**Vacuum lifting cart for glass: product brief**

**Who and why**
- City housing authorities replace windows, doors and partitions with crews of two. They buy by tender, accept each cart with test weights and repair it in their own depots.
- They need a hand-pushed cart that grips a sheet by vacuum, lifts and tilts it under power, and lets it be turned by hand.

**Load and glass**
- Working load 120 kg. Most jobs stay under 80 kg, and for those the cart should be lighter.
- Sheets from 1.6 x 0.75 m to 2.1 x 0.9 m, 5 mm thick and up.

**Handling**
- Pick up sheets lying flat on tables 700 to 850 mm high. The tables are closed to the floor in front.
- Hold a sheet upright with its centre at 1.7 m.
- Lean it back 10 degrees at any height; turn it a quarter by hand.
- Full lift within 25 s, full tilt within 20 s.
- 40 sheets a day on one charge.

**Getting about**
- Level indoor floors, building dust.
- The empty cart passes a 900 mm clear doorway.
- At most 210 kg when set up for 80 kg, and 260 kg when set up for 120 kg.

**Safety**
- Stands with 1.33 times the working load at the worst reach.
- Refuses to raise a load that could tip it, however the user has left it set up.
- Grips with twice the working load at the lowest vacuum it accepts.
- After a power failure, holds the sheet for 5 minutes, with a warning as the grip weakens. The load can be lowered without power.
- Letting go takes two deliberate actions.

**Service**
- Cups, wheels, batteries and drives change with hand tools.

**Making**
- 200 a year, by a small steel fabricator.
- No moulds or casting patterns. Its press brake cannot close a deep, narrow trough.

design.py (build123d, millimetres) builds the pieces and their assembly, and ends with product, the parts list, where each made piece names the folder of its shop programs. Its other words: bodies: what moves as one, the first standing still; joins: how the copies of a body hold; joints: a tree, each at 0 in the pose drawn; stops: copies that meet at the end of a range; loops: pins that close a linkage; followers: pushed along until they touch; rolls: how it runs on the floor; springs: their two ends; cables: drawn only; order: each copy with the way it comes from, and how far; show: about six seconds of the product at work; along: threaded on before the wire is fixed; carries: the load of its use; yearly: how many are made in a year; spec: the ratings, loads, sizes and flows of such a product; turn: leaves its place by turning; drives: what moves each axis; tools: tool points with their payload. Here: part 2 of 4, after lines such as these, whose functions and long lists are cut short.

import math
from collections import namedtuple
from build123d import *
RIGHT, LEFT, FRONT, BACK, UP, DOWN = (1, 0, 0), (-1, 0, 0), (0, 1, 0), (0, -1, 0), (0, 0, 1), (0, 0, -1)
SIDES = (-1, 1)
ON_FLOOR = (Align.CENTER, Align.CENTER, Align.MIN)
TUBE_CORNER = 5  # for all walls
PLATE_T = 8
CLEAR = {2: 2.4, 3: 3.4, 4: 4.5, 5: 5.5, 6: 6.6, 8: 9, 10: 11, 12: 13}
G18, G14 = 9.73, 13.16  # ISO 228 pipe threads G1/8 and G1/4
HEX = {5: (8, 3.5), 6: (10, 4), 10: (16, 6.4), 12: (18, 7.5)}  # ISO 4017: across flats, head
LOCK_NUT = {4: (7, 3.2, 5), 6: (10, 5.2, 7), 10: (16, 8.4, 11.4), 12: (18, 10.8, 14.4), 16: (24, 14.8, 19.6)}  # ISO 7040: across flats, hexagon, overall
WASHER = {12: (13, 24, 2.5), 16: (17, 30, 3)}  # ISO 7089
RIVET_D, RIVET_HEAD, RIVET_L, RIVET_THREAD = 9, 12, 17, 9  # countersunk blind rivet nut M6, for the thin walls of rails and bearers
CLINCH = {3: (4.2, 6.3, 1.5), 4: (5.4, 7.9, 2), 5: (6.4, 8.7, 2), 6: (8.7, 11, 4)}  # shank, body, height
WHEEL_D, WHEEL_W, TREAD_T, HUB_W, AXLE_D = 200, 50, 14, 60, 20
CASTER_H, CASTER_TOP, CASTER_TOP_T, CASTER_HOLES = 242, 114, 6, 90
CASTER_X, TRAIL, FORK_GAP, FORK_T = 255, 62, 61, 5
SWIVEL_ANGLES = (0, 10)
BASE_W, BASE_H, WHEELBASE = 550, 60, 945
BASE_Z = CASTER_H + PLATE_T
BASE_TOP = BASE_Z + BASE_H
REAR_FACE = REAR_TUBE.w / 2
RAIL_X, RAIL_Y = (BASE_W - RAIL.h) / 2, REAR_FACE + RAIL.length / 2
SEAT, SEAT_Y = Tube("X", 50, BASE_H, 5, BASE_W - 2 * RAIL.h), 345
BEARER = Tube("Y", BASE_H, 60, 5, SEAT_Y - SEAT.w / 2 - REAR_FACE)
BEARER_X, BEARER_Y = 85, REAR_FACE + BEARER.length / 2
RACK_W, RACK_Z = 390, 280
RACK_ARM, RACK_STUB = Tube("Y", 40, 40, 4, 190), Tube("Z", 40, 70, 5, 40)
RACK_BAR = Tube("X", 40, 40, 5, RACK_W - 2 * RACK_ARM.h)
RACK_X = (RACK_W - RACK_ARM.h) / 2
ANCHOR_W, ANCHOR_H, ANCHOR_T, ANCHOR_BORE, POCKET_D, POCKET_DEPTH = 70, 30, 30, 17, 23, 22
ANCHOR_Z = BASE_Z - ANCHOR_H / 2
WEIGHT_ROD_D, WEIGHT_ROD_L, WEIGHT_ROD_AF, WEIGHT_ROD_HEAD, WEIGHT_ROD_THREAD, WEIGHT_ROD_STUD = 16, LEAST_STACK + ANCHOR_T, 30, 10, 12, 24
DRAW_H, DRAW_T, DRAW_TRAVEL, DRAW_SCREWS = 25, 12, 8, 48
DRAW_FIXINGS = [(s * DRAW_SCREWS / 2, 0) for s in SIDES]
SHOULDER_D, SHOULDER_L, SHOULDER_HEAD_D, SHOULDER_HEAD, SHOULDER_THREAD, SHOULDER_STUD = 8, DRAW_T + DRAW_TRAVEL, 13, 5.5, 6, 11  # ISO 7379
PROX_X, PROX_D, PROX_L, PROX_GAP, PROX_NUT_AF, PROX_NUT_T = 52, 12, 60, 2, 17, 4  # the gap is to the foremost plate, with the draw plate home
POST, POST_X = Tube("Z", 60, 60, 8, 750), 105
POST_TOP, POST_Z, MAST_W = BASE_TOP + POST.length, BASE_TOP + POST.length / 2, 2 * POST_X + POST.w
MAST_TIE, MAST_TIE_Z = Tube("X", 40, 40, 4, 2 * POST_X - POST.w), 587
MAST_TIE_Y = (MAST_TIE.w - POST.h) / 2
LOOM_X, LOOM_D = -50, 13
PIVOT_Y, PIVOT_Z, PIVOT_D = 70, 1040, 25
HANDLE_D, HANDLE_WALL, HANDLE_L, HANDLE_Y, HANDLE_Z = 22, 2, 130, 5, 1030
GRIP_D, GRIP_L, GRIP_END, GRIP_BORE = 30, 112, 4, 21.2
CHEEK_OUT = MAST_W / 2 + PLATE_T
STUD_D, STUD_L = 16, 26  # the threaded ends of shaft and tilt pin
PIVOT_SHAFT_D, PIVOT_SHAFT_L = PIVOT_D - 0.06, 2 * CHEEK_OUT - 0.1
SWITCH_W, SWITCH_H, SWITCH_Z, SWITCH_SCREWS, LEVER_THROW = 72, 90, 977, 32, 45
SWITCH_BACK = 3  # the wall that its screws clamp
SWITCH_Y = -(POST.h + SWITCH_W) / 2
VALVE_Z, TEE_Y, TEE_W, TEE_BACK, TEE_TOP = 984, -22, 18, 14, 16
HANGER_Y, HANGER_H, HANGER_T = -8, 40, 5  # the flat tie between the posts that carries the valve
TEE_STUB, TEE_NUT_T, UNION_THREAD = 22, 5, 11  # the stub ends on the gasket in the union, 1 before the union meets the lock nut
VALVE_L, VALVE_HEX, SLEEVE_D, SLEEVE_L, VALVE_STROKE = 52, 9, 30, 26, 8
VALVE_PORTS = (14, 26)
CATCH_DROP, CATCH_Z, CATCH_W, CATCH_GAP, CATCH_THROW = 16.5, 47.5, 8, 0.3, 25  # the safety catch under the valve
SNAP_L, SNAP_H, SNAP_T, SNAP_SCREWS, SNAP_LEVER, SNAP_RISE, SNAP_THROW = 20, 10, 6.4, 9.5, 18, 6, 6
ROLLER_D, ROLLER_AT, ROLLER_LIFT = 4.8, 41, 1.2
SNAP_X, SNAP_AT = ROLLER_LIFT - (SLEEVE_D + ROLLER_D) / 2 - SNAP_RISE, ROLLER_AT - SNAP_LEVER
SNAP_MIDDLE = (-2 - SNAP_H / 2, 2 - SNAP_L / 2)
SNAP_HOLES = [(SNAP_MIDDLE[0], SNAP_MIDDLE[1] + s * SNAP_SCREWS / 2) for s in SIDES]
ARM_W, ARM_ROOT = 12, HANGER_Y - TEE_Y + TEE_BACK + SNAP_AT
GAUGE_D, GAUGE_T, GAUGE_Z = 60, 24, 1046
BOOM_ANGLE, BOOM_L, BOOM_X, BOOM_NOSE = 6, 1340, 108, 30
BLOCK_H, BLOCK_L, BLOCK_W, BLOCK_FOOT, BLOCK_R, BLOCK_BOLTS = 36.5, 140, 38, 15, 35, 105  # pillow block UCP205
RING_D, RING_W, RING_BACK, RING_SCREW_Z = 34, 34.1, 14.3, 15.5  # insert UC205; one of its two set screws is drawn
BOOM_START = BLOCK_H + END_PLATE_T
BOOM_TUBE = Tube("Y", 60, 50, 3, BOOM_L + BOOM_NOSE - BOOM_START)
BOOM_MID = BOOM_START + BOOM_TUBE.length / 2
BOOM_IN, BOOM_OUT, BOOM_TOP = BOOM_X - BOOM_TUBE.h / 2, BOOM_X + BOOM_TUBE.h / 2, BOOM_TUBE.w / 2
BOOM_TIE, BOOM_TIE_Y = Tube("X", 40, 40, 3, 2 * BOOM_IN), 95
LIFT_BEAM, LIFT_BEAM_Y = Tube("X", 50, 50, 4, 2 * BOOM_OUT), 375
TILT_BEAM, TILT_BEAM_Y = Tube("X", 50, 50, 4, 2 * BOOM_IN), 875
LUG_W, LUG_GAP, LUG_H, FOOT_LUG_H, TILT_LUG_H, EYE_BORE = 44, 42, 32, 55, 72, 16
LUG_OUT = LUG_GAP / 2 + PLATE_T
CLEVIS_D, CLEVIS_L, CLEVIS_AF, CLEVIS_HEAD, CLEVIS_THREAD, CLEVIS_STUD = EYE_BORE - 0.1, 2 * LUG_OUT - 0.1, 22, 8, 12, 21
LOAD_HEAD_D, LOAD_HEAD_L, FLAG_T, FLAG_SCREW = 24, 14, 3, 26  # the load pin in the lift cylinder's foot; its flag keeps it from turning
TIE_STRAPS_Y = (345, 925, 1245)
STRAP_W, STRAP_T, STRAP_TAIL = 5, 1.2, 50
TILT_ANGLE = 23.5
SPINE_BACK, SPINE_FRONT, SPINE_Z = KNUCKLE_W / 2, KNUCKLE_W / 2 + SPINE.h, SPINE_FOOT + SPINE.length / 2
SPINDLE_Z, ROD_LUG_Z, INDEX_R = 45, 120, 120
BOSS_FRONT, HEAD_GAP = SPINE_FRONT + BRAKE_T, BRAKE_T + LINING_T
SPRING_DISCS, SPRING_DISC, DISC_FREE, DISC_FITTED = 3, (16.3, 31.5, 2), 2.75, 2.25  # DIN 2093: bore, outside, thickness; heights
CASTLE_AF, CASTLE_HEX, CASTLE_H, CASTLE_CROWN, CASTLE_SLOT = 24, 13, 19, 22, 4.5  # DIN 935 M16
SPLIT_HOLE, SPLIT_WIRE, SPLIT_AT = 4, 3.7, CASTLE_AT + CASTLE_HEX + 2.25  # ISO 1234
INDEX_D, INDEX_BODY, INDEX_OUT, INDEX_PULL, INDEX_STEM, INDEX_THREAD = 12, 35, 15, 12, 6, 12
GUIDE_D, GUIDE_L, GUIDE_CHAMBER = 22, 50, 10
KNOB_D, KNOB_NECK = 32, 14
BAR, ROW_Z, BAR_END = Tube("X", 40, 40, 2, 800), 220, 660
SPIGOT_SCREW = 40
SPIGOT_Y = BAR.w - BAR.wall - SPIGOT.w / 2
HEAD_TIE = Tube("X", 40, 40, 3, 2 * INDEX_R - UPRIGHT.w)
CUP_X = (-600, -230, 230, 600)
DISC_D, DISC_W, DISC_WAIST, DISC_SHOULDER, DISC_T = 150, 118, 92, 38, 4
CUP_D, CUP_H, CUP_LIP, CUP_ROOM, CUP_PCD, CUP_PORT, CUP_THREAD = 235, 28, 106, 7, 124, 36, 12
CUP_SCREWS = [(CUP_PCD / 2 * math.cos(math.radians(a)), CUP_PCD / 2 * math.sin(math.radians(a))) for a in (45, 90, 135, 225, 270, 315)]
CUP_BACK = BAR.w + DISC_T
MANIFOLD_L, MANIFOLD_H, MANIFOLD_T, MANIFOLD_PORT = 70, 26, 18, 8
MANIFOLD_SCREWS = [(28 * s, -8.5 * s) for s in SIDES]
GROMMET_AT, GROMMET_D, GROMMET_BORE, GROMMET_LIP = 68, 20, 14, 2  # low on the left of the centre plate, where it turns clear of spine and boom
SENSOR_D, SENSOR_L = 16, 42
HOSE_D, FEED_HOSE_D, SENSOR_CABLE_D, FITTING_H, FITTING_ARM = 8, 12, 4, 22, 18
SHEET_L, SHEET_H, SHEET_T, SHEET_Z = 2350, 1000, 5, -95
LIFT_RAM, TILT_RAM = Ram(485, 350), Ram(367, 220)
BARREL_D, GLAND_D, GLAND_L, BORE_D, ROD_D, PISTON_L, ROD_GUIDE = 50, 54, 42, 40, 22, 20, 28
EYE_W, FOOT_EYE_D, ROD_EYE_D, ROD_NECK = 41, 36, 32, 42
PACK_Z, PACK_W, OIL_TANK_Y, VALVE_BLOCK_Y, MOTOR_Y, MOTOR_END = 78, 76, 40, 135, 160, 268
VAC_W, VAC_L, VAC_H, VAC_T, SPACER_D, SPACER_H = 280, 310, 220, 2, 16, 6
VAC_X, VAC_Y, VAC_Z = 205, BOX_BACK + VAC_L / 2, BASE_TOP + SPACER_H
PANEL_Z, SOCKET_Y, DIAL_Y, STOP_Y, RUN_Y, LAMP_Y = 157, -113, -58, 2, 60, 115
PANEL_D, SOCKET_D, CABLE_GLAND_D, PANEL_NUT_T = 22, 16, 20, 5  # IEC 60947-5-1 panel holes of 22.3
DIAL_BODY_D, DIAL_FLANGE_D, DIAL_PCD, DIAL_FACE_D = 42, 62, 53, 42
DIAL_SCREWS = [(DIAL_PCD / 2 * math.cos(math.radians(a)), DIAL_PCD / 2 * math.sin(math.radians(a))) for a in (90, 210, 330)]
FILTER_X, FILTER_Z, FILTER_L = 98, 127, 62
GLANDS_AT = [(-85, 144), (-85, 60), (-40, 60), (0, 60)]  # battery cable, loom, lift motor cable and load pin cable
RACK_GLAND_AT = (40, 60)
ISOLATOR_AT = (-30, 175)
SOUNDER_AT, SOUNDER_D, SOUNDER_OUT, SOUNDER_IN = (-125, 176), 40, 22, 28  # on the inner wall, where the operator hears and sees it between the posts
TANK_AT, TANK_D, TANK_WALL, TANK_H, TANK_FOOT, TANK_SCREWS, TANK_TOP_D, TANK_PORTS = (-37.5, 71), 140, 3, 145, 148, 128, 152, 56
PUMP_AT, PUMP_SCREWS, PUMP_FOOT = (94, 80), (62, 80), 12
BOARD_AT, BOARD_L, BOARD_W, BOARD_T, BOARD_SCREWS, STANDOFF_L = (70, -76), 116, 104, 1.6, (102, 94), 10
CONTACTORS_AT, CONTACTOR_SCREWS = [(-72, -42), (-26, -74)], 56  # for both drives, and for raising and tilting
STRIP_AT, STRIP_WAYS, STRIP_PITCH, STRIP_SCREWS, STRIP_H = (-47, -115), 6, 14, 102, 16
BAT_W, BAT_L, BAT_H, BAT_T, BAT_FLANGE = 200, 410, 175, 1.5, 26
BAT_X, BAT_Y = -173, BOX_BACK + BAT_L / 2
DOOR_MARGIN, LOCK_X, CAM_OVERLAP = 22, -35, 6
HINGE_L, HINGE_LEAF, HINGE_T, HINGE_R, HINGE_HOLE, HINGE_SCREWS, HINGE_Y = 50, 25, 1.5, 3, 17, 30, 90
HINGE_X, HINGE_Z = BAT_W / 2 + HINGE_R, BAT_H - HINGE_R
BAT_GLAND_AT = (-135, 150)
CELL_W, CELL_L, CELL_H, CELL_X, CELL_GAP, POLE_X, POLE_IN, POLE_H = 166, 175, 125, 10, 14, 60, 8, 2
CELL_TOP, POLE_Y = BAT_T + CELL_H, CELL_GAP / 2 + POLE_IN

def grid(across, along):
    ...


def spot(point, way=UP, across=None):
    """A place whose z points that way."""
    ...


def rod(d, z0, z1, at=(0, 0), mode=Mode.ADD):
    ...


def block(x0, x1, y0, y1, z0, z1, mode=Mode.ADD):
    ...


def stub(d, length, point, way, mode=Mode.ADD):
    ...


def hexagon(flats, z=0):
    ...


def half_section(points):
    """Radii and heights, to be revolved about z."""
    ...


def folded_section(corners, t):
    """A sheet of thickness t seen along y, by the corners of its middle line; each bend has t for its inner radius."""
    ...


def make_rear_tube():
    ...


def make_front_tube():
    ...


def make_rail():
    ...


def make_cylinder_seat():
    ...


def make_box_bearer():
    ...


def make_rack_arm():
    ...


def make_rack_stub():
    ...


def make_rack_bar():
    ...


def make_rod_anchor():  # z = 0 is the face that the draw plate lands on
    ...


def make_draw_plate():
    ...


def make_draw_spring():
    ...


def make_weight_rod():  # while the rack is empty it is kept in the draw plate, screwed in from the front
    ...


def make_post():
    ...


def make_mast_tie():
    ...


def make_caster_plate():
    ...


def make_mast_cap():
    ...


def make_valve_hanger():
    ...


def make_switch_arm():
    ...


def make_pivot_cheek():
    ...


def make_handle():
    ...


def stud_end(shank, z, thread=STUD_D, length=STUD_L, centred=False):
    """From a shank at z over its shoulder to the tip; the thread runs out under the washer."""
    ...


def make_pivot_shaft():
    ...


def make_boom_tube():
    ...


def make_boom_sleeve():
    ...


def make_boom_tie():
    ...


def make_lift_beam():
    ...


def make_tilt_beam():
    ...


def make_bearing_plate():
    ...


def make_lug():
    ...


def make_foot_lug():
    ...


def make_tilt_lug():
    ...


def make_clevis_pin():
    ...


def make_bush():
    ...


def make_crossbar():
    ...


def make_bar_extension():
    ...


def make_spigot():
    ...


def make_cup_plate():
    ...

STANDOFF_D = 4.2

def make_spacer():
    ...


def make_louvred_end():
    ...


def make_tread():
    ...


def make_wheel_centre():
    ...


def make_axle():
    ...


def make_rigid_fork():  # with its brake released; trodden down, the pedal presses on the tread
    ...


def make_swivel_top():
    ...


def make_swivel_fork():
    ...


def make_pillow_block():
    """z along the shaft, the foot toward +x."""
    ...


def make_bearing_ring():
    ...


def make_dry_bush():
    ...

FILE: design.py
# ---------------------------------------------------------------- bought: cylinders


def make_load_pin():
    with BuildPart() as piece:
        revolve(half_section([(0, 0), (CLEVIS_D / 2, 0), *stud_end(CLEVIS_D, CLEVIS_L, CLEVIS_THREAD, CLEVIS_STUD)]), Axis.Z)
        rod(LOAD_HEAD_D, -LOAD_HEAD_L, 0)
        block(-8, 8, -FLAG_SCREW - 8, 0, -FLAG_T, 0)
        stub(10, LOAD_HEAD_D, (0, 0, -LOAD_HEAD_L / 2), LEFT)  # cable outlet
        rod(CLEAR[5], -FLAG_T, 0, (0, -FLAG_SCREW), Mode.SUBTRACT)
    return piece.part


def barrel(ram):
    end = ram.closed - ROD_NECK
    room = ram.stroke + PISTON_L
    with BuildPart() as piece:
        stub(FOOT_EYE_D, EYE_W, (-EYE_W / 2, 0, 0), RIGHT)
        block(-EYE_W / 2, EYE_W / 2, 0, 28, -13, 13)
        stub(BARREL_D, end - 26 - GLAND_L, (0, 26, 0), FRONT)
        stub(GLAND_D, GLAND_L, (0, end - GLAND_L, 0), FRONT)
        block(-16, 16, VALVE_BLOCK_Y - 40, MOTOR_Y, 0, PACK_Z - PACK_W / 2)
        stub(6, end - GLAND_L / 2 - MOTOR_Y, (0, MOTOR_Y, 31), FRONT)  # the pipe to the rod side
        block(-6, 6, end - GLAND_L + 8, end - 12, 0, 36)
        stub(BORE_D, room, (0, end - ROD_GUIDE - room, 0), FRONT, Mode.SUBTRACT)
        stub(ROD_D + 0.1, ROD_GUIDE, (0, end - ROD_GUIDE, 0), FRONT, Mode.SUBTRACT)
        stub(EYE_BORE, EYE_W, (-EYE_W / 2, 0, 0), RIGHT, Mode.SUBTRACT)
    return piece.part


def piston_rod(ram):
    length = ROD_NECK + ROD_GUIDE + ram.stroke + PISTON_L
    with BuildPart() as piece:
        stub(ROD_EYE_D, EYE_W, (-EYE_W / 2, 0, 0), RIGHT)
        stub(ROD_D, length, (0, 0, 0), BACK)
        stub(BORE_D - 0.1, PISTON_L, (0, -length, 0), FRONT)
        stub(EYE_BORE, EYE_W, (-EYE_W / 2, 0, 0), RIGHT, Mode.SUBTRACT)
    return piece.part


def make_lift_barrel():
    return barrel(LIFT_RAM)


def make_lift_rod():
    return piston_rod(LIFT_RAM)


def make_tilt_barrel():
    return barrel(TILT_RAM)


def make_tilt_rod():
    return piston_rod(TILT_RAM)


def pack_section(y, corner):
    with BuildSketch(Plane.XZ.offset(-y)) as section:
        with Locations((0, PACK_Z)):
            RectangleRounded(PACK_W, PACK_W, corner)
    return section.sketch


def make_oil_tank():
    with BuildPart() as piece:
        extrude(pack_section(OIL_TANK_Y, 14), amount=VALVE_BLOCK_Y - OIL_TANK_Y, dir=FRONT)
        fillet(piece.edges().group_by(Axis.Y)[0], 6)
        stub(16, 6, (0, VALVE_BLOCK_Y - 20, PACK_Z + PACK_W / 2), UP)  # filler plug
    return piece.part


def make_valve_block():
    with BuildPart() as piece:
        extrude(pack_section(VALVE_BLOCK_Y, 4), amount=MOTOR_Y - VALVE_BLOCK_Y, dir=FRONT)
        for s in SIDES:  # relief and lock valves
            for z in (-16, 16):
                stub(14, 3, (s * PACK_W / 2, (VALVE_BLOCK_Y + MOTOR_Y) / 2, PACK_Z + z), (s, 0, 0))
        stub(14, 8, (0, (VALVE_BLOCK_Y + MOTOR_Y) / 2, PACK_Z + PACK_W / 2), UP)  # the screw that lowers the load without power
    return piece.part


def make_pump_motor():
    with BuildPart() as piece:
        stub(PACK_W - 2, MOTOR_END - MOTOR_Y, (0, MOTOR_Y, PACK_Z), FRONT)
        fillet(piece.edges().group_by(Axis.Y)[-1], 8)
        stub(26, 5, (0, MOTOR_END, PACK_Z), FRONT)
        for s in SIDES:  # cable outlet on one side, brush cap on the other
            stub(14, PACK_W / 2 + 8, (0, MOTOR_END - 30, PACK_Z), (s, 0, 0))
    return piece.part


# ---------------------------------------------------------------- bought: vacuum


def make_cup():
    """z = 0 is the back; the lip lies on the sheet at z = -CUP_H."""
    with BuildPart() as piece:
        with BuildSketch(Plane.XZ):
            with BuildLine():
                Polyline((DISC_D / 2 + 3, 0), (0, 0), (0, CUP_ROOM - CUP_H), (CUP_LIP - 14, CUP_ROOM - CUP_H), (CUP_LIP, -CUP_H), (CUP_D / 2, -CUP_H), (CUP_D / 2, 5 - CUP_H))
                RadiusArc((CUP_D / 2, 5 - CUP_H), (DISC_D / 2 + 3, 0), -42)
            make_face()
        revolve(axis=Axis.Z)
        with Locations((0, 0, -CUP_H)), PolarLocations(60, 6):  # pads that the sheet is drawn onto
            Box(44, 12, CUP_ROOM, align=ON_FLOOR)
        for at in CUP_SCREWS:
            rod(6, -CUP_THREAD, 0, at, Mode.SUBTRACT)
        rod(G18, -10, 0, (0, -CUP_PORT), Mode.SUBTRACT)
        rod(6, -CUP_H, 0, (0, -CUP_PORT), Mode.SUBTRACT)
    return piece.part


def push_in(sides):
    """G1/8 push-in fitting for 8 mm hose, with a mouth to each of these sides."""
    with BuildPart() as piece:
        rod(G18, -7, 0)
        extrude(hexagon(13), amount=10)
        rod(12, 10, FITTING_H + 4)
        for s in sides:
            stub(13, FITTING_ARM, (0, 0, FITTING_H), (s, 0, 0))
        for s in sides:
            stub(HOSE_D + 0.1, 12, (s * FITTING_ARM, 0, FITTING_H), (-s, 0, 0), Mode.SUBTRACT)
            stub(5, FITTING_ARM, (0, 0, FITTING_H), (s, 0, 0), Mode.SUBTRACT)
        rod(5, -7, FITTING_H + 1, mode=Mode.SUBTRACT)
    return piece.part


def make_elbow():
    return push_in([1])


def make_branch_tee():
    return push_in(SIDES)


MANIFOLD_MOUTHS = [(-MANIFOLD_PORT, 1), (MANIFOLD_PORT, 1), (-2 * MANIFOLD_PORT, -1), (2 * MANIFOLD_PORT, -1)]


def make_manifold():  # the feed hose enters one end, the grip sensor the other
    end, mid = MANIFOLD_L / 2, MANIFOLD_T / 2
    with BuildPart() as piece:
        Box(MANIFOLD_L, MANIFOLD_H, MANIFOLD_T, align=ON_FLOOR)
        for x, s in MANIFOLD_MOUTHS:
            stub(13, 5, (x, s * MANIFOLD_H / 2, mid), (0, s, 0))
            stub(HOSE_D + 0.1, MANIFOLD_H / 2 + 5, (x, 0, mid), (0, s, 0), Mode.SUBTRACT)
        stub(13, 5, (end, 0, mid), RIGHT)
        stub(HOSE_D + 0.1, 14, (end + 5, 0, mid), LEFT, Mode.SUBTRACT)
        stub(G18, 9, (-end, 0, mid), RIGHT, Mode.SUBTRACT)
        stub(6, MANIFOLD_L, (-end, 0, mid), RIGHT, Mode.SUBTRACT)
        with Locations(*MANIFOLD_SCREWS):
            Hole(CLEAR[3] / 2)
    return piece.part


def make_grip_sensor():
    with BuildPart() as piece:
        rod(G18, -7, 0)
        extrude(hexagon(14), amount=8)
        rod(SENSOR_D, 8, SENSOR_L - 8)
        rod(8, SENSOR_L - 8, SENSOR_L)
    return piece.part


def make_grommet():
    with BuildPart() as piece:
        rod(GROMMET_D + 3, -GROMMET_LIP, 0)
        rod(GROMMET_D, 0, PLATE_T)
        rod(GROMMET_D + 3, PLATE_T, PLATE_T + GROMMET_LIP)
        Hole(GROMMET_BORE / 2)
    return piece.part


def make_gauge_tee():
    """z runs along the line toward the operator, the gauge's port looks up y."""
    shoulder = TEE_Y - HANGER_Y
    with BuildPart() as piece:
        extrude(hexagon(TEE_W, shoulder), amount=TEE_BACK - shoulder)
        stub(16, TEE_TOP, (0, 0, 0), FRONT)
        rod(G14, shoulder - TEE_STUB, shoulder)
        rod(G14, TEE_BACK - 9, TEE_BACK, mode=Mode.SUBTRACT)
        rod(7, shoulder - TEE_STUB, TEE_BACK, mode=Mode.SUBTRACT)
        stub(G18, 9, (0, TEE_TOP, 0), BACK, Mode.SUBTRACT)
        stub(5, TEE_TOP, (0, 0, 0), FRONT, Mode.SUBTRACT)
    return piece.part


def make_tee_nut():
    with BuildPart() as piece:
        extrude(hexagon(17), amount=TEE_NUT_T)
        Hole(G14 / 2)
    return piece.part


def make_hose_union():
    with BuildPart() as piece:
        extrude(hexagon(17), amount=13)
        rod(14, 13, 28)
        rod(G14, 0, UNION_THREAD, mode=Mode.SUBTRACT)
        rod(HOSE_D + 0.1, 15, 28, mode=Mode.SUBTRACT)
        Hole(3)
    return piece.part


def make_hose_nipple():
    with BuildPart() as piece:
        rod(G14, -8, 0)
        extrude(hexagon(17), amount=8)
        rod(18, 8, 22)
        rod(FEED_HOSE_D + 0.1, 8, 22, mode=Mode.SUBTRACT)
        Hole(4)
    return piece.part


def make_valve_body():
    with BuildPart() as piece:
        rod(G14, -8, 0)
        rod(16, 0, VALVE_L)
        extrude(hexagon(20), amount=VALVE_HEX)
        extrude(hexagon(20, VALVE_L), amount=-VALVE_HEX)
        for x in (-CATCH_W / 2 - 2.1, CATCH_W / 2 + 0.1):  # the ears and the pin of the catch
            block(x, x + 2, -CATCH_DROP - 3, -7, CATCH_Z - 3, CATCH_Z + 3)
        stub(2.5, CATCH_W + 2, (-CATCH_W / 2 - 1, -CATCH_DROP, CATCH_Z), RIGHT)
        rod(G14, VALVE_L - 9, VALVE_L, mode=Mode.SUBTRACT)
        rod(7, -8, VALVE_PORTS[0] + 3, mode=Mode.SUBTRACT)
        rod(7, VALVE_PORTS[1] - 3, VALVE_L, mode=Mode.SUBTRACT)
        for z in VALVE_PORTS:  # the sleeve's chamber joins the two cross holes; slid back, it bares that of the cups
            stub(4, 20, (0, -10, z), FRONT, Mode.SUBTRACT)
    return piece.part


def make_valve_sleeve():
    with BuildPart() as piece:
        Cylinder(SLEEVE_D / 2, SLEEVE_L, align=ON_FLOOR)
        chamfer(piece.edges().filter_by(GeomType.CIRCLE), 1.5)
        Hole(16.1 / 2)
        rod(24, 2.5, SLEEVE_L - 2.5, mode=Mode.SUBTRACT)
    return piece.part


def make_valve_catch():  # its nose stands behind the sleeve until a finger lifts its tail
    nose = VALVE_HEX + SLEEVE_L + CATCH_GAP - CATCH_Z
    with BuildPart() as piece:
        with BuildSketch(Plane.YZ):
            Polygon((5, nose), (3, -4), (3, 2), (-1, 14), (-4, 14), (-3, -2), (1, nose), align=None)
            Circle(1.3, mode=Mode.SUBTRACT)
        extrude(amount=CATCH_W / 2, both=True)
    return piece.part


def make_valve_switch():
    with BuildPart() as piece:
        with Locations(SNAP_MIDDLE):
            Box(SNAP_H, SNAP_L, SNAP_T, align=ON_FLOOR)
        for z in (0, SNAP_T - 1):  # the ears and the pin of the lever
            block(-2, 1.5, -2, 2, z, z + 1)
        rod(1.2, 0, SNAP_T)
        with Locations(*SNAP_HOLES):
            Hole(CLEAR[2] / 2)
    return piece.part


def make_valve_switch_lever():
    with BuildPart() as piece:
        with BuildSketch(Plane.XY.offset(1.1)):
            Circle(1.3)
            Polygon((-0.6, 0), (SNAP_RISE - 2.4, -SNAP_LEVER), (SNAP_RISE - 1.4, -SNAP_LEVER), (0.4, 0), align=None)
            with Locations((SNAP_RISE, -SNAP_LEVER)):
                Circle(ROLLER_D / 2)
            Circle(0.65, mode=Mode.SUBTRACT)
        extrude(amount=SNAP_T - 2.2)
    return piece.part


def make_gauge_case():
    """The dial looks up z; the stem hangs down y."""
    drop = GAUGE_Z - VALVE_Z - TEE_TOP
    with BuildPart() as piece:
        Cylinder(GAUGE_D / 2, GAUGE_T)
        fillet(piece.edges().filter_by(GeomType.CIRCLE), 1.5)
        block(-7, 7, -drop, 0, -7, 7)
        stub(G18, 8, (0, -drop, 0), BACK)
        rod(GAUGE_D - 5, GAUGE_T / 2 - 4, GAUGE_T / 2, mode=Mode.SUBTRACT)
        rod(3, GAUGE_T / 2 - 6, GAUGE_T / 2, mode=Mode.SUBTRACT)
    return piece.part


def dial(d):
    with BuildPart() as piece:
        Cylinder(d / 2, 1, align=ON_FLOOR)
        with Locations((0, 0, 1)), PolarLocations(0.42 * d, 11, -45, 270, endpoint=True):
            Box(0.1 * d, 0.8, 0.6, mode=Mode.SUBTRACT)
        Hole(1.5)
    return piece.part


def make_gauge_dial():
    return dial(GAUGE_D - 5)


def make_panel_dial():
    return dial(DIAL_FACE_D)


def make_needle():
    with BuildPart() as piece:
        with BuildSketch():
            Polygon((-7, -1.2), (18, -0.3), (18, 0.3), (-7, 1.2), align=None)
            Circle(2.5)
        extrude(amount=1)
        rod(3, -3, 0)
    return piece.part


def make_panel_gauge():
    with BuildPart() as piece:
        rod(DIAL_FLANGE_D, 0, 2)
        rod(DIAL_FACE_D + 4, 0, 7)
        rod(DIAL_BODY_D, -26, 0)
        rod(13, -44, -26)
        rod(DIAL_FACE_D, 3, 7, mode=Mode.SUBTRACT)
        rod(3, 1, 7, mode=Mode.SUBTRACT)
        rod(HOSE_D + 0.1, -44, -32, mode=Mode.SUBTRACT)
        with Locations(*DIAL_SCREWS):
            Hole(CLEAR[3] / 2)
    return piece.part


def make_filter():
    """z points out of the box; the bowl hangs down y."""
    with BuildPart() as piece:
        rod(CABLE_GLAND_D, -14, 0)
        extrude(hexagon(27), amount=7)
        rod(17, 7, FILTER_L)
        block(-14, 14, -16, 13, 16, 44)
        stub(22, 12, (0, -16, 30), BACK)
        stub(17, 26, (0, -28, 30), BACK)
        rod(FEED_HOSE_D + 0.1, FILTER_L - 14, FILTER_L, mode=Mode.SUBTRACT)
        rod(HOSE_D + 0.1, -14, FILTER_L, mode=Mode.SUBTRACT)
    return piece.part


def make_check_valve():
    with BuildPart() as piece:
        rod(G18, -7, 0)
        extrude(hexagon(14), amount=FITTING_H + 7)
        stub(13, FITTING_ARM, (0, 0, FITTING_H), RIGHT)
        stub(HOSE_D + 0.1, FITTING_ARM, (0, 0, FITTING_H), RIGHT, Mode.SUBTRACT)
        rod(5, -7, FITTING_H, mode=Mode.SUBTRACT)
    return piece.part


def make_vacuum_switch():
    with BuildPart() as piece:
        rod(G18, -7, 0)
        extrude(hexagon(17), amount=8)
        rod(30, 8, 26)
        block(-6, 6, -4, 4, 26, 32)
    return piece.part


def make_vacuum_pump():
    with BuildPart() as piece:
        for at in grid(*PUMP_SCREWS):
            rod(14, 0, PUMP_FOOT - 3, at)
        block(-38, 38, -48, 48, PUMP_FOOT - 3, PUMP_FOOT)
        block(-20, 20, -30, 52, PUMP_FOOT, 30)
        stub(50, 76, (0, -30, 40), FRONT)
        block(-22, 22, 8, 56, 20, 78)
        rod(46, 78, 90, (0, 32))
        stub(7, 16, (-10, 14, 84), BACK)
        stub(10, 14, (10, 14, 84), BACK)  # exhaust silencer
        for at in grid(*PUMP_SCREWS):
            rod(CLEAR[4], 0, PUMP_FOOT, at, Mode.SUBTRACT)
    return piece.part


# ---------------------------------------------------------------- bought: electrics and fittings


def make_rack_sensor():  # z = 0 is its sensing face
    with BuildPart() as piece:
        rod(PROX_D, 0, PROX_L)
        rod(8, PROX_L, PROX_L + 8)  # cable outlet
    return piece.part


def make_sensor_nut():
    with BuildPart() as piece:
        extrude(hexagon(PROX_NUT_AF), amount=PROX_NUT_T)
        Hole(PROX_D / 2)
    return piece.part

def make_switch_case():
    with BuildPart() as piece:
        Box(SWITCH_W, SWITCH_W, SWITCH_H - 3)
        fillet(piece.edges().filter_by(Axis.Z), 4)
        with BuildSketch(Plane.XY.offset(SWITCH_H / 2 - 1.5)):
            RectangleRounded(SWITCH_W + 1, SWITCH_W, 4)
        extrude(amount=2)
        rod(16, 0, SWITCH_H / 2 + 5)
        for s in SIDES:  # flush membrane grommets, pierced on the inner side
            for y, z in ((12, 22), (-12, -22)):
                stub(16, 0.4, (s * SWITCH_W / 2, y, z), (s, 0, 0))
        rod(8.1, SWITCH_H / 2 - 20, SWITCH_H / 2 + 5, mode=Mode.SUBTRACT)
        for s in SIDES:  # the mounting holes in its back, reached with the cover off
            stub(CLEAR[5], SWITCH_W, (s * SWITCH_SCREWS / 2, SWITCH_W / 2, 0), BACK, Mode.SUBTRACT)
            stub(12, SWITCH_W, (s * SWITCH_SCREWS / 2, SWITCH_W / 2 - SWITCH_BACK, 0), BACK, Mode.SUBTRACT)
    return piece.part


def make_switch_cover():
    with BuildPart() as piece:
        Box(SWITCH_W - 8, SWITCH_H - 3, 0.8, align=ON_FLOOR)
        block(-20, 20, 6, 30, 0, 1.3)  # rating plate
    return piece.part


def make_switch_lever():
    with BuildPart() as piece:
        rod(8, -25, 6)
        with BuildSketch(Plane.XY.offset(4)):
            Circle(10)
            Polygon((-9, 0), (-5, -42), (5, -42), (9, 0), align=None)
            with Locations((0, -42)):
                Circle(5.5)
        extrude(amount=15)
    return piece.part


def make_grip():
    with BuildPart() as piece:
        rod(GRIP_D, 0, GRIP_L)
        fillet(piece.edges().sort_by(Axis.Z)[-1], 5)
        rod(GRIP_D + 6, 0, 7)
        rod(GRIP_BORE, 0, GRIP_L - GRIP_END, mode=Mode.SUBTRACT)
    return piece.part


def make_knob():
    with BuildPart() as piece:
        with Locations((0, 0, -KNOB_NECK)):
            Sphere(KNOB_D / 2)
        rod(KNOB_D, 0, KNOB_D, mode=Mode.SUBTRACT)
        rod(INDEX_STEM, -INDEX_THREAD - 2, 0, mode=Mode.SUBTRACT)
    return piece.part


def make_button_body():
    with BuildPart() as piece:
        rod(29, 0, 7)
        chamfer(piece.edges().sort_by(Axis.Z)[-1], 1.5)
        rod(PANEL_D, -14, 0)
        block(-8, 8, -7, 7, -44, -14)
        rod(20, 3, 7, mode=Mode.SUBTRACT)
    return piece.part


def make_button_cap():
    with BuildPart() as piece:
        rod(20, 3, 10)
        fillet(piece.edges().sort_by(Axis.Z)[-1], 1.5)
    return piece.part


def make_lamp():
    with BuildPart() as piece:
        rod(29, 0, 3)
        rod(PANEL_D, -14, 0)
        rod(19, -40, -14)
        rod(18, -6, 3, mode=Mode.SUBTRACT)
    return piece.part


def make_lamp_lens():
    with BuildPart() as piece:
        rod(28, 3, 13)
        fillet(piece.edges().sort_by(Axis.Z)[-1], 5)
        rod(18, -6, 3)
    return piece.part


def make_sounder():
    with BuildPart() as piece:
        rod(SOUNDER_D, 0, SOUNDER_OUT)
        fillet(piece.edges().sort_by(Axis.Z)[-1], 8)
        rod(PANEL_D, -14, 0)
        rod(19, -SOUNDER_IN, -14)
        rod(10, SOUNDER_OUT - 6, SOUNDER_OUT, mode=Mode.SUBTRACT)
    return piece.part


def make_charge_socket():
    with BuildPart() as piece:
        rod(19, 0, 2)
        rod(SOCKET_D, -12, 7)
        rod(10, -18, -12)
        rod(12.5, 1, 7, mode=Mode.SUBTRACT)
        rod(10.5, 1, 7)
        for s in SIDES:  # the contacts lie sunk in the insulator
            rod(2.2, 0, 7, (3 * s, 0), Mode.SUBTRACT)
    return piece.part


def make_isolator():
    with BuildPart() as piece:
        rod(34, 0, 6)
        rod(PANEL_D, -14, 0)
        rod(21, -44, -14)
        rod(10.1, -8, 6, mode=Mode.SUBTRACT)
        rod(14.2, -8, -4.9, mode=Mode.SUBTRACT)
    return piece.part


def make_isolator_key():
    with BuildPart() as piece:
        rod(10, -8, 9)
        rod(14, -8, -5)
        block(-20, 20, -4, 4, 8, 22)
        fillet(piece.edges().filter_by(Axis.Y).group_by(Axis.Z)[-1], 5)
    return piece.part


def panel_nut(d):
    with BuildPart() as piece:
        extrude(hexagon(d + 5), amount=PANEL_NUT_T)
        Hole(d / 2)
    return piece.part


def make_panel_nut():
    return panel_nut(PANEL_D)


def make_gland_nut():
    return panel_nut(CABLE_GLAND_D)


def make_socket_nut():
    return panel_nut(SOCKET_D)


def make_cable_gland():
    with BuildPart() as piece:
        rod(23, 6, 24)
        fillet(piece.edges().sort_by(Axis.Z)[-1], 4)
        extrude(hexagon(24), amount=4)
        rod(CABLE_GLAND_D, -9, 6)
        Hole(LOOM_D / 2 + 0.25)
    return piece.part


def make_contactor():
    with BuildPart() as piece:
        with BuildSketch():
            SlotOverall(CONTACTOR_SCREWS + 12, 18)
            with GridLocations(CONTACTOR_SCREWS, 0, 2, 1):
                Circle(CLEAR[4] / 2, mode=Mode.SUBTRACT)
        extrude(amount=4)
        rod(40, 0, 52)
        for s in SIDES:
            rod(6, 52, 62, (10 * s, 0))
        block(-6, 6, 0, 24, 30, 40)  # coil plug
    return piece.part


def strip_way(k):
    return (k - (STRIP_WAYS + 1) / 2) * STRIP_PITCH


def make_terminal_strip():
    with BuildPart() as piece:
        Box(STRIP_SCREWS + 12, 26, 4, align=ON_FLOOR)
        Box(STRIP_WAYS * STRIP_PITCH + 2, 26, STRIP_H + 6, align=ON_FLOOR)
        for k in range(1, STRIP_WAYS + 1):
            block(strip_way(k) - 6, strip_way(k) + 6, -13, 13, STRIP_H - 2, STRIP_H + 6, Mode.SUBTRACT)
            for s in SIDES:
                rod(8, 0, STRIP_H, (strip_way(k), 7 * s))
        with GridLocations(STRIP_SCREWS, 0, 2, 1):
            Hole(CLEAR[4] / 2)
    return piece.part


def make_battery():
    with BuildPart() as piece:
        Box(CELL_W, CELL_L, CELL_H, align=ON_FLOOR)
        fillet(piece.edges().filter_by(Axis.Z), 5)
        for s in SIDES:
            at = (s * POLE_X, CELL_L / 2 - POLE_IN)
            rod(12, CELL_H, CELL_H + POLE_H, at)
            rod(5, CELL_H + POLE_H - 11, CELL_H + POLE_H, at, Mode.SUBTRACT)
    return piece.part


def make_fuse():  # ISO 8820-5 SF30 bolt-on fuse
    with BuildPart() as piece:
        Box(12, 2 * POLE_Y + 11, 1, align=ON_FLOOR)
        block(-6, 6, -8, 8, -1, 6)
        with GridLocations(0, 2 * POLE_Y, 1, 2):
            Hole(CLEAR[5] / 2)
    return piece.part


def make_ring_lug():
    with BuildPart() as piece:
        rod(11, 0, 1)
        block(-3, 3, -12, 0, 0, 1)
        stub(7, 10, (0, -10, 3.4), BACK)
        Hole(CLEAR[5] / 2)
    return piece.part


def make_lock_body():
    with BuildPart() as piece:
        rod(42, 0, 3)
        chamfer(piece.edges().sort_by(Axis.Z)[-1], 1.5)
        rod(PANEL_D, -12, 0)
        rod(28.2, 1, 3, mode=Mode.SUBTRACT)
        Hole(6.05)
    return piece.part


def make_lock_plug():
    with BuildPart() as piece:
        rod(28, 1, 3)
        rod(12, -12.2, 1)
        block(-12, 12, -2, 2, 3, 6)
        block(-3, 3, -3, 3, -14, -12.2)
        rod(4, -14, -4, mode=Mode.SUBTRACT)
    return piece.part


def make_lock_cam():
    reach = BAT_FLANGE - BAT_W / 2 - LOCK_X - CAM_OVERLAP
    with BuildPart() as piece:
        extrude(folded_section([(10, -13.2), (-24, -13.2), (-24, -2 * BAT_T - 1), (reach, -2 * BAT_T - 1)], 2), amount=8, both=True)
        block(-3.05, 3.05, -3.05, 3.05, -16, -10, Mode.SUBTRACT)
    return piece.part


def make_wall_leaf():  # y runs along the pin
    with BuildPart() as piece:
        block(-HINGE_R, HINGE_T - HINGE_R, -HINGE_L / 2, HINGE_L / 2, -HINGE_LEAF, 0)
        stub(2 * HINGE_R, HINGE_L, (0, -HINGE_L / 2, 0), FRONT)
        stub(2 * HINGE_R + 0.4, HINGE_L / 2 + 0.2, (0, -HINGE_L / 4 - 0.1, 0), FRONT, Mode.SUBTRACT)
        stub(3, HINGE_L, (0, -HINGE_L / 2, 0), FRONT)
        for s in SIDES:
            stub(CLEAR[4], HINGE_R, (0, s * HINGE_SCREWS / 2, -HINGE_HOLE), LEFT, Mode.SUBTRACT)
    return piece.part


def make_door_leaf():
    with BuildPart() as piece:
        block(-HINGE_LEAF, -HINGE_R - 0.2, -HINGE_L / 2, HINGE_L / 2, HINGE_R - HINGE_T, HINGE_R)
        block(-HINGE_LEAF, 0, -HINGE_L / 4, HINGE_L / 4, HINGE_R - HINGE_T, HINGE_R)
        stub(2 * HINGE_R, HINGE_L / 2, (0, -HINGE_L / 4, 0), FRONT)
        stub(3.1, HINGE_L, (0, -HINGE_L / 2, 0), FRONT, Mode.SUBTRACT)
        for s in SIDES:
            rod(CLEAR[4], 0, HINGE_R, (-HINGE_HOLE, s * HINGE_SCREWS / 2), Mode.SUBTRACT)
    return piece.part


def make_loom_tie():
    """Round the mast's tie and, crossed over, round the loom in front of it."""
    loom = (0, MAST_TIE.w / 2 + STRAP_T + LOOM_D / 2)
    with BuildPart() as piece:
        with BuildSketch(Plane.YZ):
            RectangleRounded(MAST_TIE.w + 2 * STRAP_T, MAST_TIE.h + 2 * STRAP_T, TUBE_CORNER + STRAP_T)
            RectangleRounded(MAST_TIE.w, MAST_TIE.h, TUBE_CORNER, mode=Mode.SUBTRACT)
        extrude(amount=STRAP_W / 2, both=True)
        rod(LOOM_D + 2 * STRAP_T - 0.2, -STRAP_W / 2, STRAP_W / 2, loom)
        rod(LOOM_D + 0.1, -STRAP_W / 2, STRAP_W / 2, loom, Mode.SUBTRACT)
    return piece.part


def boom_strap(tail=0):
    """Round the boom tube and the hose and cables that lie along its inner side."""
    room = HOSE_D + SENSOR_CABLE_D + 1.5
    with BuildPart() as piece:
        with BuildSketch(Plane.XZ):
            with Locations((-room / 2, 0)):
                RectangleRounded(BOOM_TUBE.h + room + 2 * STRAP_T, BOOM_TUBE.w + 2 * STRAP_T, TUBE_CORNER + STRAP_T)
                RectangleRounded(BOOM_TUBE.h + room, BOOM_TUBE.w, TUBE_CORNER, mode=Mode.SUBTRACT)
            if tail:
                with Locations(Location((-26, BOOM_TOP + 4), 150)):
                    Rectangle(tail, STRAP_T, align=(Align.MIN, Align.CENTER))
        extrude(amount=STRAP_W / 2, both=True)
        block(-28, -21, -4, 4, BOOM_TOP + 0.5, BOOM_TOP + 6)
    return piece.part


def make_cable_tie():
    return boom_strap()


def make_uncut_cable_tie():
    return boom_strap(STRAP_TAIL)


def make_sheet():
    with BuildPart() as piece:
        Box(SHEET_L, SHEET_H, SHEET_T, align=ON_FLOOR)
    return piece.part


# ---------------------------------------------------------------- bought: fasteners


def hex_bolt(d, length):
    flats, head = HEX[d]
    with BuildPart() as piece:
        extrude(hexagon(flats), amount=head)
        rod(d, -length, 0)
    return piece.part


def cap_screw(d, length):
    with BuildPart() as piece:
        head, key = {2: (3.8, 1.5), 4: (7, 3), 6: (10, 5), 8: (13, 6)}[d]
        rod(head, 0, d)
        extrude(hexagon(key, d), amount=-0.55 * d, mode=Mode.SUBTRACT)
        rod(d, -length, 0)
    return piece.part


def make_guide_screw():
    with BuildPart() as piece:
        rod(SHOULDER_HEAD_D, 0, SHOULDER_HEAD)
        extrude(hexagon(4, SHOULDER_HEAD), amount=-3.3, mode=Mode.SUBTRACT)
        rod(SHOULDER_D, -SHOULDER_L, 0)
        rod(SHOULDER_THREAD, -SHOULDER_L - SHOULDER_STUD, -SHOULDER_L)
    return piece.part


def button_screw(length):
    with BuildPart() as piece:
        revolve(half_section([(0, -length), (3, -length), (3, 0), (5.25, 0), (5.25, 0.5), (4.7, 1.4), (2.4, 3.3), (0, 3.3)]), Axis.Z)
        extrude(hexagon(4, 3.3), amount=-2.1, mode=Mode.SUBTRACT)
    return piece.part


def pan_screw(d, length):
    head, high = {3: (5.6, 2.4), 4: (8, 3.1), 5: (9.5, 3.7)}[d]
    with BuildPart() as piece:
        rod(head, 0, high)
        fillet(piece.edges().sort_by(Axis.Z)[-1], 0.5 * high)
        with Locations((0, 0, high)):
            Box(0.55 * head, 0.2 * d, high, mode=Mode.SUBTRACT)
            Box(0.2 * d, 0.55 * head, high, mode=Mode.SUBTRACT)
        rod(d, -length, 0)
    return piece.part


def lock_nut(d):
    flats, low, high = LOCK_NUT[d]
    with BuildPart() as piece:
        extrude(hexagon(flats), amount=low)
        rod(0.92 * flats, low, high)
        Hole(d / 2)
    return piece.part


def make_castle_nut():
    with BuildPart() as piece:
        extrude(hexagon(CASTLE_AF), amount=CASTLE_HEX)
        rod(CASTLE_CROWN, CASTLE_HEX, CASTLE_H)
        with Locations((0, 0, CASTLE_HEX)), PolarLocations(0, 3):
            Box(CASTLE_AF, CASTLE_SLOT, CASTLE_H, align=ON_FLOOR, mode=Mode.SUBTRACT)
        Hole(STUD_D / 2)
    return piece.part


def make_split_pin():
    """Along x; its eye and its spread legs lie against the crown of the nut."""
    crown = CASTLE_CROWN / 2
    with BuildPart() as piece:
        stub(SPLIT_WIRE, CASTLE_CROWN + 3, (-crown - 1.5, 0, 0), RIGHT)
        block(crown + 0.1, crown + 0.1 + SPLIT_WIRE / 2, -8, 8, -SPLIT_WIRE / 2 + 0.1, SPLIT_WIRE / 2 - 0.1)
        with BuildSketch():
            with Locations((-crown - 3.5, 0)):
                Circle(3.7)
                Circle(3.7 - SPLIT_WIRE / 2, mode=Mode.SUBTRACT)
        extrude(amount=SPLIT_WIRE / 2 - 0.1, both=True)
    return piece.part


def make_disc_spring():
    """As fitted, with its rim on z = 0."""
    bore, rim, t = SPRING_DISC[0] / 2, SPRING_DISC[1] / 2, SPRING_DISC[2]
    with BuildPart() as piece:
        revolve(half_section([(bore, DISC_FITTED - t), (rim - 1, 0), (rim, 0), (rim, t), (bore + 1, DISC_FITTED), (bore, DISC_FITTED)]), Axis.Z)
    return piece.part


def ring(bore, outside, high):
    with BuildPart() as piece:
        Cylinder(outside / 2, high, align=ON_FLOOR)
        Hole(bore / 2)
    return piece.part


def clinch_nut(d):
    shank, body, high = CLINCH[d]
    with BuildPart() as piece:
        rod(body, 0, high)
        rod(shank, -0.9, 0)
        Hole(d / 2)
    return piece.part


def make_rivet_nut():  # drawn before it is upset behind the wall
    body, head, plain = RIVET_D / 2, RIVET_HEAD / 2, RIVET_THREAD - RIVET_L
    with BuildPart() as piece:
        revolve(half_section([(3.4, 0), (head, 0), (body, body - head), (body, -RIVET_L), (3, -RIVET_L), (3, plain), (3.4, plain)]), Axis.Z)
    return piece.part


def pin(d, z0, z1):
    with BuildPart() as piece:
        rod(d, z0, z1)
        chamfer(piece.edges().filter_by(GeomType.CIRCLE), 0.1 * d)
    return piece.part


# ---------------------------------------------------------------- places

BOOM = Location((0, PIVOT_Y, PIVOT_Z), (BOOM_ANGLE, 0, 0))
TILT = BOOM * Location((0, BOOM_L, 0), (TILT_ANGLE, 0, 0))
HEAD = TILT * Location((0, SPINE_FRONT + HEAD_GAP, SPINDLE_Z))
INDEX = TILT * spot((0, SPINE_FRONT - GUIDE_L, SPINDLE_Z + INDEX_R), FRONT)
ANCHOR = spot((0, ANCHOR_T - REAR_FACE, ANCHOR_Z), FRONT)
DRAW = ANCHOR * Location((0, 0, DRAW_TRAVEL))
PROX = DRAW * Location((PROX_X, 0, PROX_GAP - ANCHOR_T))
VAC, BAT = Location((VAC_X, VAC_Y, VAC_Z)), Location((BAT_X, BAT_Y, BASE_TOP))
TANK = VAC * Location((*TANK_AT, VAC_T))
LOCK = BAT * Location((LOCK_X, 0, BAT_H + BAT_T))
HINGES = [BAT * Location((HINGE_X, s * HINGE_Y, HINGE_Z)) for s in SIDES]
SPINDLE = HEAD * spot((0, PLATE_T, 0), BACK)
TEE = spot((0, TEE_Y, VALVE_Z), BACK)
VALVE = TEE * Location((0, 0, TEE_BACK))
CATCH = VALVE * Location((0, -CATCH_DROP, CATCH_Z))
SNAP = Location((SNAP_X, HANGER_Y - ARM_ROOT, VALVE_Z - SNAP_T / 2))
GAUGE = spot((0, TEE_Y, GAUGE_Z), BACK)
FILTER = VAC * spot((FILTER_X, -VAC_L / 2, FILTER_Z), BACK)
MANIFOLD = HEAD * spot((0, HEAD_TIE.w, -INDEX_R), FRONT, LEFT)
SENSOR = MANIFOLD * spot((-MANIFOLD_L / 2, 0, MANIFOLD_T / 2), LEFT)
SWIVELS = [Location((s * CASTER_X, 0, 0), (0, 0, a)) for s, a in zip(SIDES, SWIVEL_ANGLES)]
RIGIDS = [Location((s * CASTER_X, WHEELBASE, 0)) for s in SIDES]
REAR_WHEELS = [place * spot((0, -TRAIL, WHEEL_D / 2), RIGHT) for place in SWIVELS]
FRONT_WHEELS = [place * spot((0, 0, WHEEL_D / 2), RIGHT) for place in RIGIDS]
CASTERS = [(s * CASTER_X, y) for y in (0, WHEELBASE) for s in SIDES]
CASTER_BOLTS = [(x + u, y + v) for x, y in CASTERS for u, v in grid(CASTER_HOLES, CASTER_HOLES)]
BLOCK_BOLT_AT = grid(2 * BOOM_X, BLOCK_BOLTS)
SWITCHES = [Location((s * POST_X, SWITCH_Y, SWITCH_Z)) for s in SIDES]
# Each cup's port looks toward the middle of the head.
CUPS = [HEAD * spot((x, CUP_BACK, row * ROW_Z), BACK, (row, 0, 0)) for row in (1, -1) for x in CUP_X]
PORTS = [HEAD * spot((x, CUP_BACK, row * (ROW_Z - CUP_PORT)), BACK, (-math.copysign(1, x), 0, 0)) for row in (1, -1) for x in CUP_X]
BAR_ENDS = [HEAD * Location((s * BAR.length / 2, 0, row * ROW_Z), (0, 90 - 90 * s, 0)) for row in (1, -1) for s in SIDES]
SPIGOT_BOLTS = [HEAD * spot((s * (BAR.length / 2 - SPIGOT_SCREW), SPIGOT_Y, row * (ROW_Z + BAR.h / 2)), (0, 0, row)) for row in (1, -1) for s in SIDES]
TANK_PORT_AT = [TANK * Location((x, y, 2 * PLATE_T + TANK_H)) for x, y in grid(TANK_PORTS, TANK_PORTS)]
BAT_GLAND = BAT * spot((BAT_W / 2, *BAT_GLAND_AT), RIGHT)
VAC_GLANDS = [VAC * spot((-VAC_W / 2, y, z), LEFT) for y, z in GLANDS_AT]
RACK_GLAND = VAC * spot((-VAC_W / 2, *RACK_GLAND_AT), LEFT)
ISOLATOR = VAC * spot((-VAC_W / 2, *ISOLATOR_AT), LEFT)
SOUNDER = VAC * spot((-VAC_W / 2, *SOUNDER_AT), LEFT)
POLES = [BAT * Location((CELL_X + a * POLE_X, b * POLE_Y, CELL_TOP + POLE_H)) for a in SIDES for b in SIDES]


def at(place, x=0, y=0, z=0):
    return tuple((place * Location((x, y, z))).position)


def way(place, direction):
    return tuple(Vector(at(place, *direction)) - place.position)


def panel(y):
    return VAC * spot((VAC_W / 2, y, PANEL_Z), RIGHT)


def behind(place, t):
    """Where a nut sits, on the far side of a wall of thickness t."""
    return place * Location((0, 0, -t), (180, 0, 0))


# The four eyes of the cylinders: lift foot, lift rod, tilt foot, tilt rod. Each lug stands on what lies down z.
EYES = [
    Location((0, SEAT_Y, BASE_TOP + FOOT_LUG_H)),
    BOOM * Location((0, LIFT_BEAM_Y, -BOOM_TOP - LIFT_BEAM.h - LUG_H), (180, 0, 0)),
    BOOM * Location((0, TILT_BEAM_Y, BOOM_TOP + LUG_H)),
    TILT * Location((0, SPINE_BACK - TILT_LUG_H, ROD_LUG_Z), (90, 0, 0)),
]
LUG_PAIR = [spot((x, 0, 0), RIGHT) for x in (-LUG_OUT, LUG_GAP / 2)]
LOAD_PIN = EYES[0] * LUG_PAIR[0]


def slope(a, b):
    return math.degrees(math.atan2(b.Z - a.Z, b.Y - a.Y))


def ram_places(foot, eye):
    angle = slope(foot.position, eye.position)
    return Location(foot.position, (angle, 0, 0)), Location(eye.position, (angle, 0, 0))


def swing(pivot, foot, eye, length):
    """The angle at the pivot between a cylinder's two eyes, when they stand so far apart."""
    a, b = (foot.position - pivot.position).length, (eye.position - pivot.position).length
    return math.degrees(math.acos((a * a + b * b - length * length) / (2 * a * b)))


LIFT_FOOT, LIFT_EYE = ram_places(*EYES[:2])
TILT_FOOT, TILT_EYE = ram_places(*EYES[2:])
LIFT_NOW, TILT_NOW = (LIFT_EYE.position - LIFT_FOOT.position).length, (TILT_EYE.position - TILT_FOOT.position).length
LIFT_TRAVEL = [LIFT_RAM.closed - LIFT_NOW, LIFT_RAM.closed + LIFT_RAM.stroke - LIFT_NOW]
TILT_TRAVEL = [TILT_RAM.closed - TILT_NOW, TILT_RAM.closed + TILT_RAM.stroke - TILT_NOW]
LIFT_RANGE = [swing(BOOM, *EYES[:2], LIFT_NOW + d) - swing(BOOM, *EYES[:2], LIFT_NOW) for d in LIFT_TRAVEL]
TILT_RANGE = [swing(TILT, *EYES[2:], TILT_NOW) - swing(TILT, *EYES[2:], TILT_NOW + d) for d in reversed(TILT_TRAVEL)]

if __name__ == "__main__":
    rail, bearer, rack_arm, rack_stub, post = make_rail(), make_box_bearer(), make_rack_arm(), make_rack_stub(), make_post()
    caster_plate, cheek, handle, grip, foot_lug, short_lug = make_caster_plate(), make_pivot_cheek(), make_handle(), make_grip(), make_foot_lug(), make_lug()
    swivel_top, swivel_fork, rigid_fork, axle, centre, tread = make_swivel_top(), make_swivel_fork(), make_rigid_fork(), make_axle(), make_wheel_centre(), make_tread()
    boom_tube, boom_sleeve, bearing_plate, pillow_block, bearing_ring, bush = make_boom_tube(), make_boom_sleeve(), make_bearing_plate(), make_pillow_block(), make_bearing_ring(), make_bush()
    clevis_pin, oil_tank, valve_block, pump_motor, cable_tie = make_clevis_pin(), make_oil_tank(), make_valve_block(), make_pump_motor(), make_cable_tie()
    crossbar, extension, spigot, cup_plate, cup = make_crossbar(), make_bar_extension(), make_spigot(), make_cup_plate(), make_cup()
    elbow, branch_tee, switch_case, switch_lever, needle = make_elbow(), make_branch_tee(), make_switch_case(), make_switch_lever(), make_needle()
    spacer, louvred_end, battery, ring_lug, gland = make_spacer(), make_louvred_end(), make_battery(), make_ring_lug(), make_cable_gland()
    button_body, button_cap, nut_22, nut_20 = make_button_body(), make_button_cap(), make_panel_nut(), make_gland_nut()
    m10x30, m12x45, nut_4, nut_10, nut_12, nut_16 = hex_bolt(10, 30), hex_bolt(12, 45), lock_nut(4), lock_nut(10), lock_nut(12), lock_nut(16)
    washer_12, washer_16, set_screw, clinch_4, clinch_6, standoff = ring(*WASHER[12]), ring(*WASHER[16]), pin(6, -6, 0), clinch_nut(4), clinch_nut(6), ring(3, STANDOFF_D, STANDOFF_L)
    m6x20, m6x25, m5x14, clinch_3, clinch_5, hinge_stud = hex_bolt(6, 20), hex_bolt(6, 25), hex_bolt(5, 14), clinch_nut(3), clinch_nut(5), pin(4, 0, 10)
    tilt_lug, disc_spring, contactor, m6x50, nut_6 = make_tilt_lug(), make_disc_spring(), make_contactor(), hex_bolt(6, 50), lock_nut(6)
    rivet_nut, switch_cover, wall_leaf, door_leaf = make_rivet_nut(), make_switch_cover(), make_wall_leaf(), make_door_leaf()
    m8x16, m6x140, m4x6, m4x16, cup_screw = cap_screw(8, 16), cap_screw(6, 140), cap_screw(4, 6), cap_screw(4, 16), button_screw(14)
    dry_bush, m2x10, guide_screw, sensor_nut = make_dry_bush(), cap_screw(2, 10), make_guide_screw(), make_sensor_nut()
    m5x10, m4x8, m3x6, m3x25 = pan_screw(5, 10), pan_screw(4, 8), pan_screw(3, 6), pan_screw(3, 25)
    mid = BASE_Z + BASE_H / 2
    assembly = Compound(children=[
        Location((0, 0, mid)) * make_rear_tube(),  # Rear tube-1
        Location((0, WHEELBASE, mid)) * make_front_tube(),  # Front tube-1
        *[Location((s * RAIL_X, RAIL_Y, mid)) * rail for s in SIDES],  # Rail
        Location((0, SEAT_Y, mid)) * make_cylinder_seat(),  # Cylinder seat-1
        *[Location((s * BEARER_X, BEARER_Y, BASE_TOP - BEARER.w / 2)) * bearer for s in SIDES],  # Box bearer
        *[Location((s * RACK_X, -REAR_FACE - RACK_ARM.length / 2, RACK_Z)) * rack_arm for s in SIDES],  # Rack arm
        *[Location((s * RACK_X, -REAR_FACE - RACK_STUB.h / 2, RACK_Z - (RACK_ARM.w + RACK_STUB.length) / 2)) * rack_stub for s in SIDES],  # Rack stub
        Location((0, RACK_BAR.w / 2 - REAR_FACE - RACK_ARM.length, RACK_Z)) * make_rack_bar(),  # Rack bar-1
        ANCHOR * make_rod_anchor(),  # Rod anchor-1
        ANCHOR * Location((0, 0, -POCKET_DEPTH)) * make_draw_spring(),  # Draw spring-1
        DRAW * make_draw_plate(),  # Draw plate-1
        *[DRAW * Location((x, y, DRAW_T)) * guide_screw for x, y in DRAW_FIXINGS],  # Guide screw
        DRAW * spot((0, 0, DRAW_T + WEIGHT_ROD_L), DOWN) * make_weight_rod(),  # Weight rod-1
        PROX * make_rack_sensor(),  # Rack sensor-1
        *[DRAW * Location((PROX_X, 0, z)) * sensor_nut for z in (-PROX_NUT_T, DRAW_T)],  # Sensor nut
        *[Location((x, y, CASTER_H)) * caster_plate for x, y in CASTERS],  # Caster plate
        *[EYES[0] * place * foot_lug for place in LUG_PAIR],  # Foot lug
        *[Location((s * POST_X, 0, POST_Z)) * post for s in SIDES],  # Post
        Location((0, MAST_TIE_Y, MAST_TIE_Z)) * make_mast_tie(),  # Mast tie-1
        Location((0, 0, POST_TOP)) * make_mast_cap(),  # Mast cap-1

        spot((0, HANGER_Y + HANGER_T, VALVE_Z), BACK) * make_valve_hanger(),  # Valve hanger-1
        SNAP * Location((0, 0, -HANGER_T)) * make_switch_arm(),  # Switch arm-1
        *[spot((x, PIVOT_Y, PIVOT_Z), RIGHT) * cheek for x in (-CHEEK_OUT, MAST_W / 2)],  # Pivot cheek
        *[spot((s * CHEEK_OUT, HANDLE_Y, HANDLE_Z), (s, 0, 0)) * handle for s in SIDES],  # Handle
        *[spot((s * (CHEEK_OUT + HANDLE_L + GRIP_END - GRIP_L), HANDLE_Y, HANDLE_Z), (s, 0, 0)) * grip for s in SIDES],  # Grip
        *[Location((x, y, 0)) * swivel_top for x, y in CASTERS[:2]],  # Swivel top
        *[place * swivel_fork for place in SWIVELS],  # Swivel fork
        *[place * axle for place in REAR_WHEELS],  # Rear axle
        *[place * centre for place in REAR_WHEELS],  # Rear wheel
        *[place * tread for place in REAR_WHEELS],  # Rear tread
        *[place * rigid_fork for place in RIGIDS],  # Rigid fork
        *[place * axle for place in FRONT_WHEELS],  # Front axle
        *[place * centre for place in FRONT_WHEELS],  # Front wheel
        *[place * tread for place in FRONT_WHEELS],  # Front tread
        *[spot((x, y, CASTER_H - CASTER_TOP_T), DOWN) * m10x30 for x, y in CASTER_BOLTS],  # Caster bolt
        *[Location((x, y, BASE_Z)) * nut_10 for x, y in CASTER_BOLTS],  # Caster nut
        spot((0, PIVOT_Y, PIVOT_Z), RIGHT) * make_pivot_shaft(),  # Pivot shaft-1
        *[spot((s * CHEEK_OUT, PIVOT_Y, PIVOT_Z), (s, 0, 0)) * washer_16 for s in SIDES],  # Pivot washer
        *[spot((s * (CHEEK_OUT + WASHER[16][2]), PIVOT_Y, PIVOT_Z), (s, 0, 0)) * nut_16 for s in SIDES],  # Pivot nut
        *[spot((s * BOOM_X, PIVOT_Y, PIVOT_Z), (-s, 0, 0), (0, s, 0)) * bearing_ring for s in SIDES],  # Bearing ring
        *[Location((s * (BOOM_X - RING_SCREW_Z), PIVOT_Y, PIVOT_Z + PIVOT_SHAFT_D / 2 + 6)) * set_screw for s in SIDES],  # Set screw
        *[BOOM * spot((s * BOOM_X, 0, 0), RIGHT) * pillow_block for s in SIDES],  # Pillow block
        *[BOOM * spot((x, BOOM_START, z), FRONT) * m12x45 for x, z in BLOCK_BOLT_AT],  # Bearing bolt
        *[BOOM * spot((x, BLOCK_H - BLOCK_FOOT, z), BACK) * washer_12 for x, z in BLOCK_BOLT_AT],  # Bearing washer
        *[BOOM * spot((x, BLOCK_H - BLOCK_FOOT - WASHER[12][2], z), BACK) * nut_12 for x, z in BLOCK_BOLT_AT],  # Bearing nut
        *[BOOM * spot((s * BOOM_X, BLOCK_H, 0), FRONT) * bearing_plate for s in SIDES],  # Bearing plate
        *[BOOM * Location((s * BOOM_X, BOOM_MID, 0)) * boom_tube for s in SIDES],  # Boom tube
        *[BOOM * spot((s * BOOM_X, BOOM_L, 0), RIGHT) * boom_sleeve for s in SIDES],  # Boom sleeve
        BOOM * Location((0, BOOM_TIE_Y, 0)) * make_boom_tie(),  # Boom tie-1
        BOOM * Location((0, LIFT_BEAM_Y, -BOOM_TOP - LIFT_BEAM.h / 2)) * make_lift_beam(),  # Lift beam-1
        BOOM * Location((0, TILT_BEAM_Y, BOOM_TOP - TILT_BEAM.h / 2)) * make_tilt_beam(),  # Tilt beam-1
        *[eye * place * short_lug for eye in EYES[1:3] for place in LUG_PAIR],  # Lug
        BOOM * Location((BOOM_X, TIE_STRAPS_Y[0], 0)) * make_uncut_cable_tie(),  # Uncut cable tie-1
        *[BOOM * Location((BOOM_X, y, 0)) * cable_tie for y in TIE_STRAPS_Y[1:]],  # Cable tie
        LOAD_PIN * make_load_pin(),  # Load pin-1
        LOAD_PIN * spot((0, -FLAG_SCREW, -FLAG_T), DOWN) * m5x10,  # Flag screw-1
        *[eye * LUG_PAIR[0] * clevis_pin for eye in EYES[1:]],  # Clevis pin
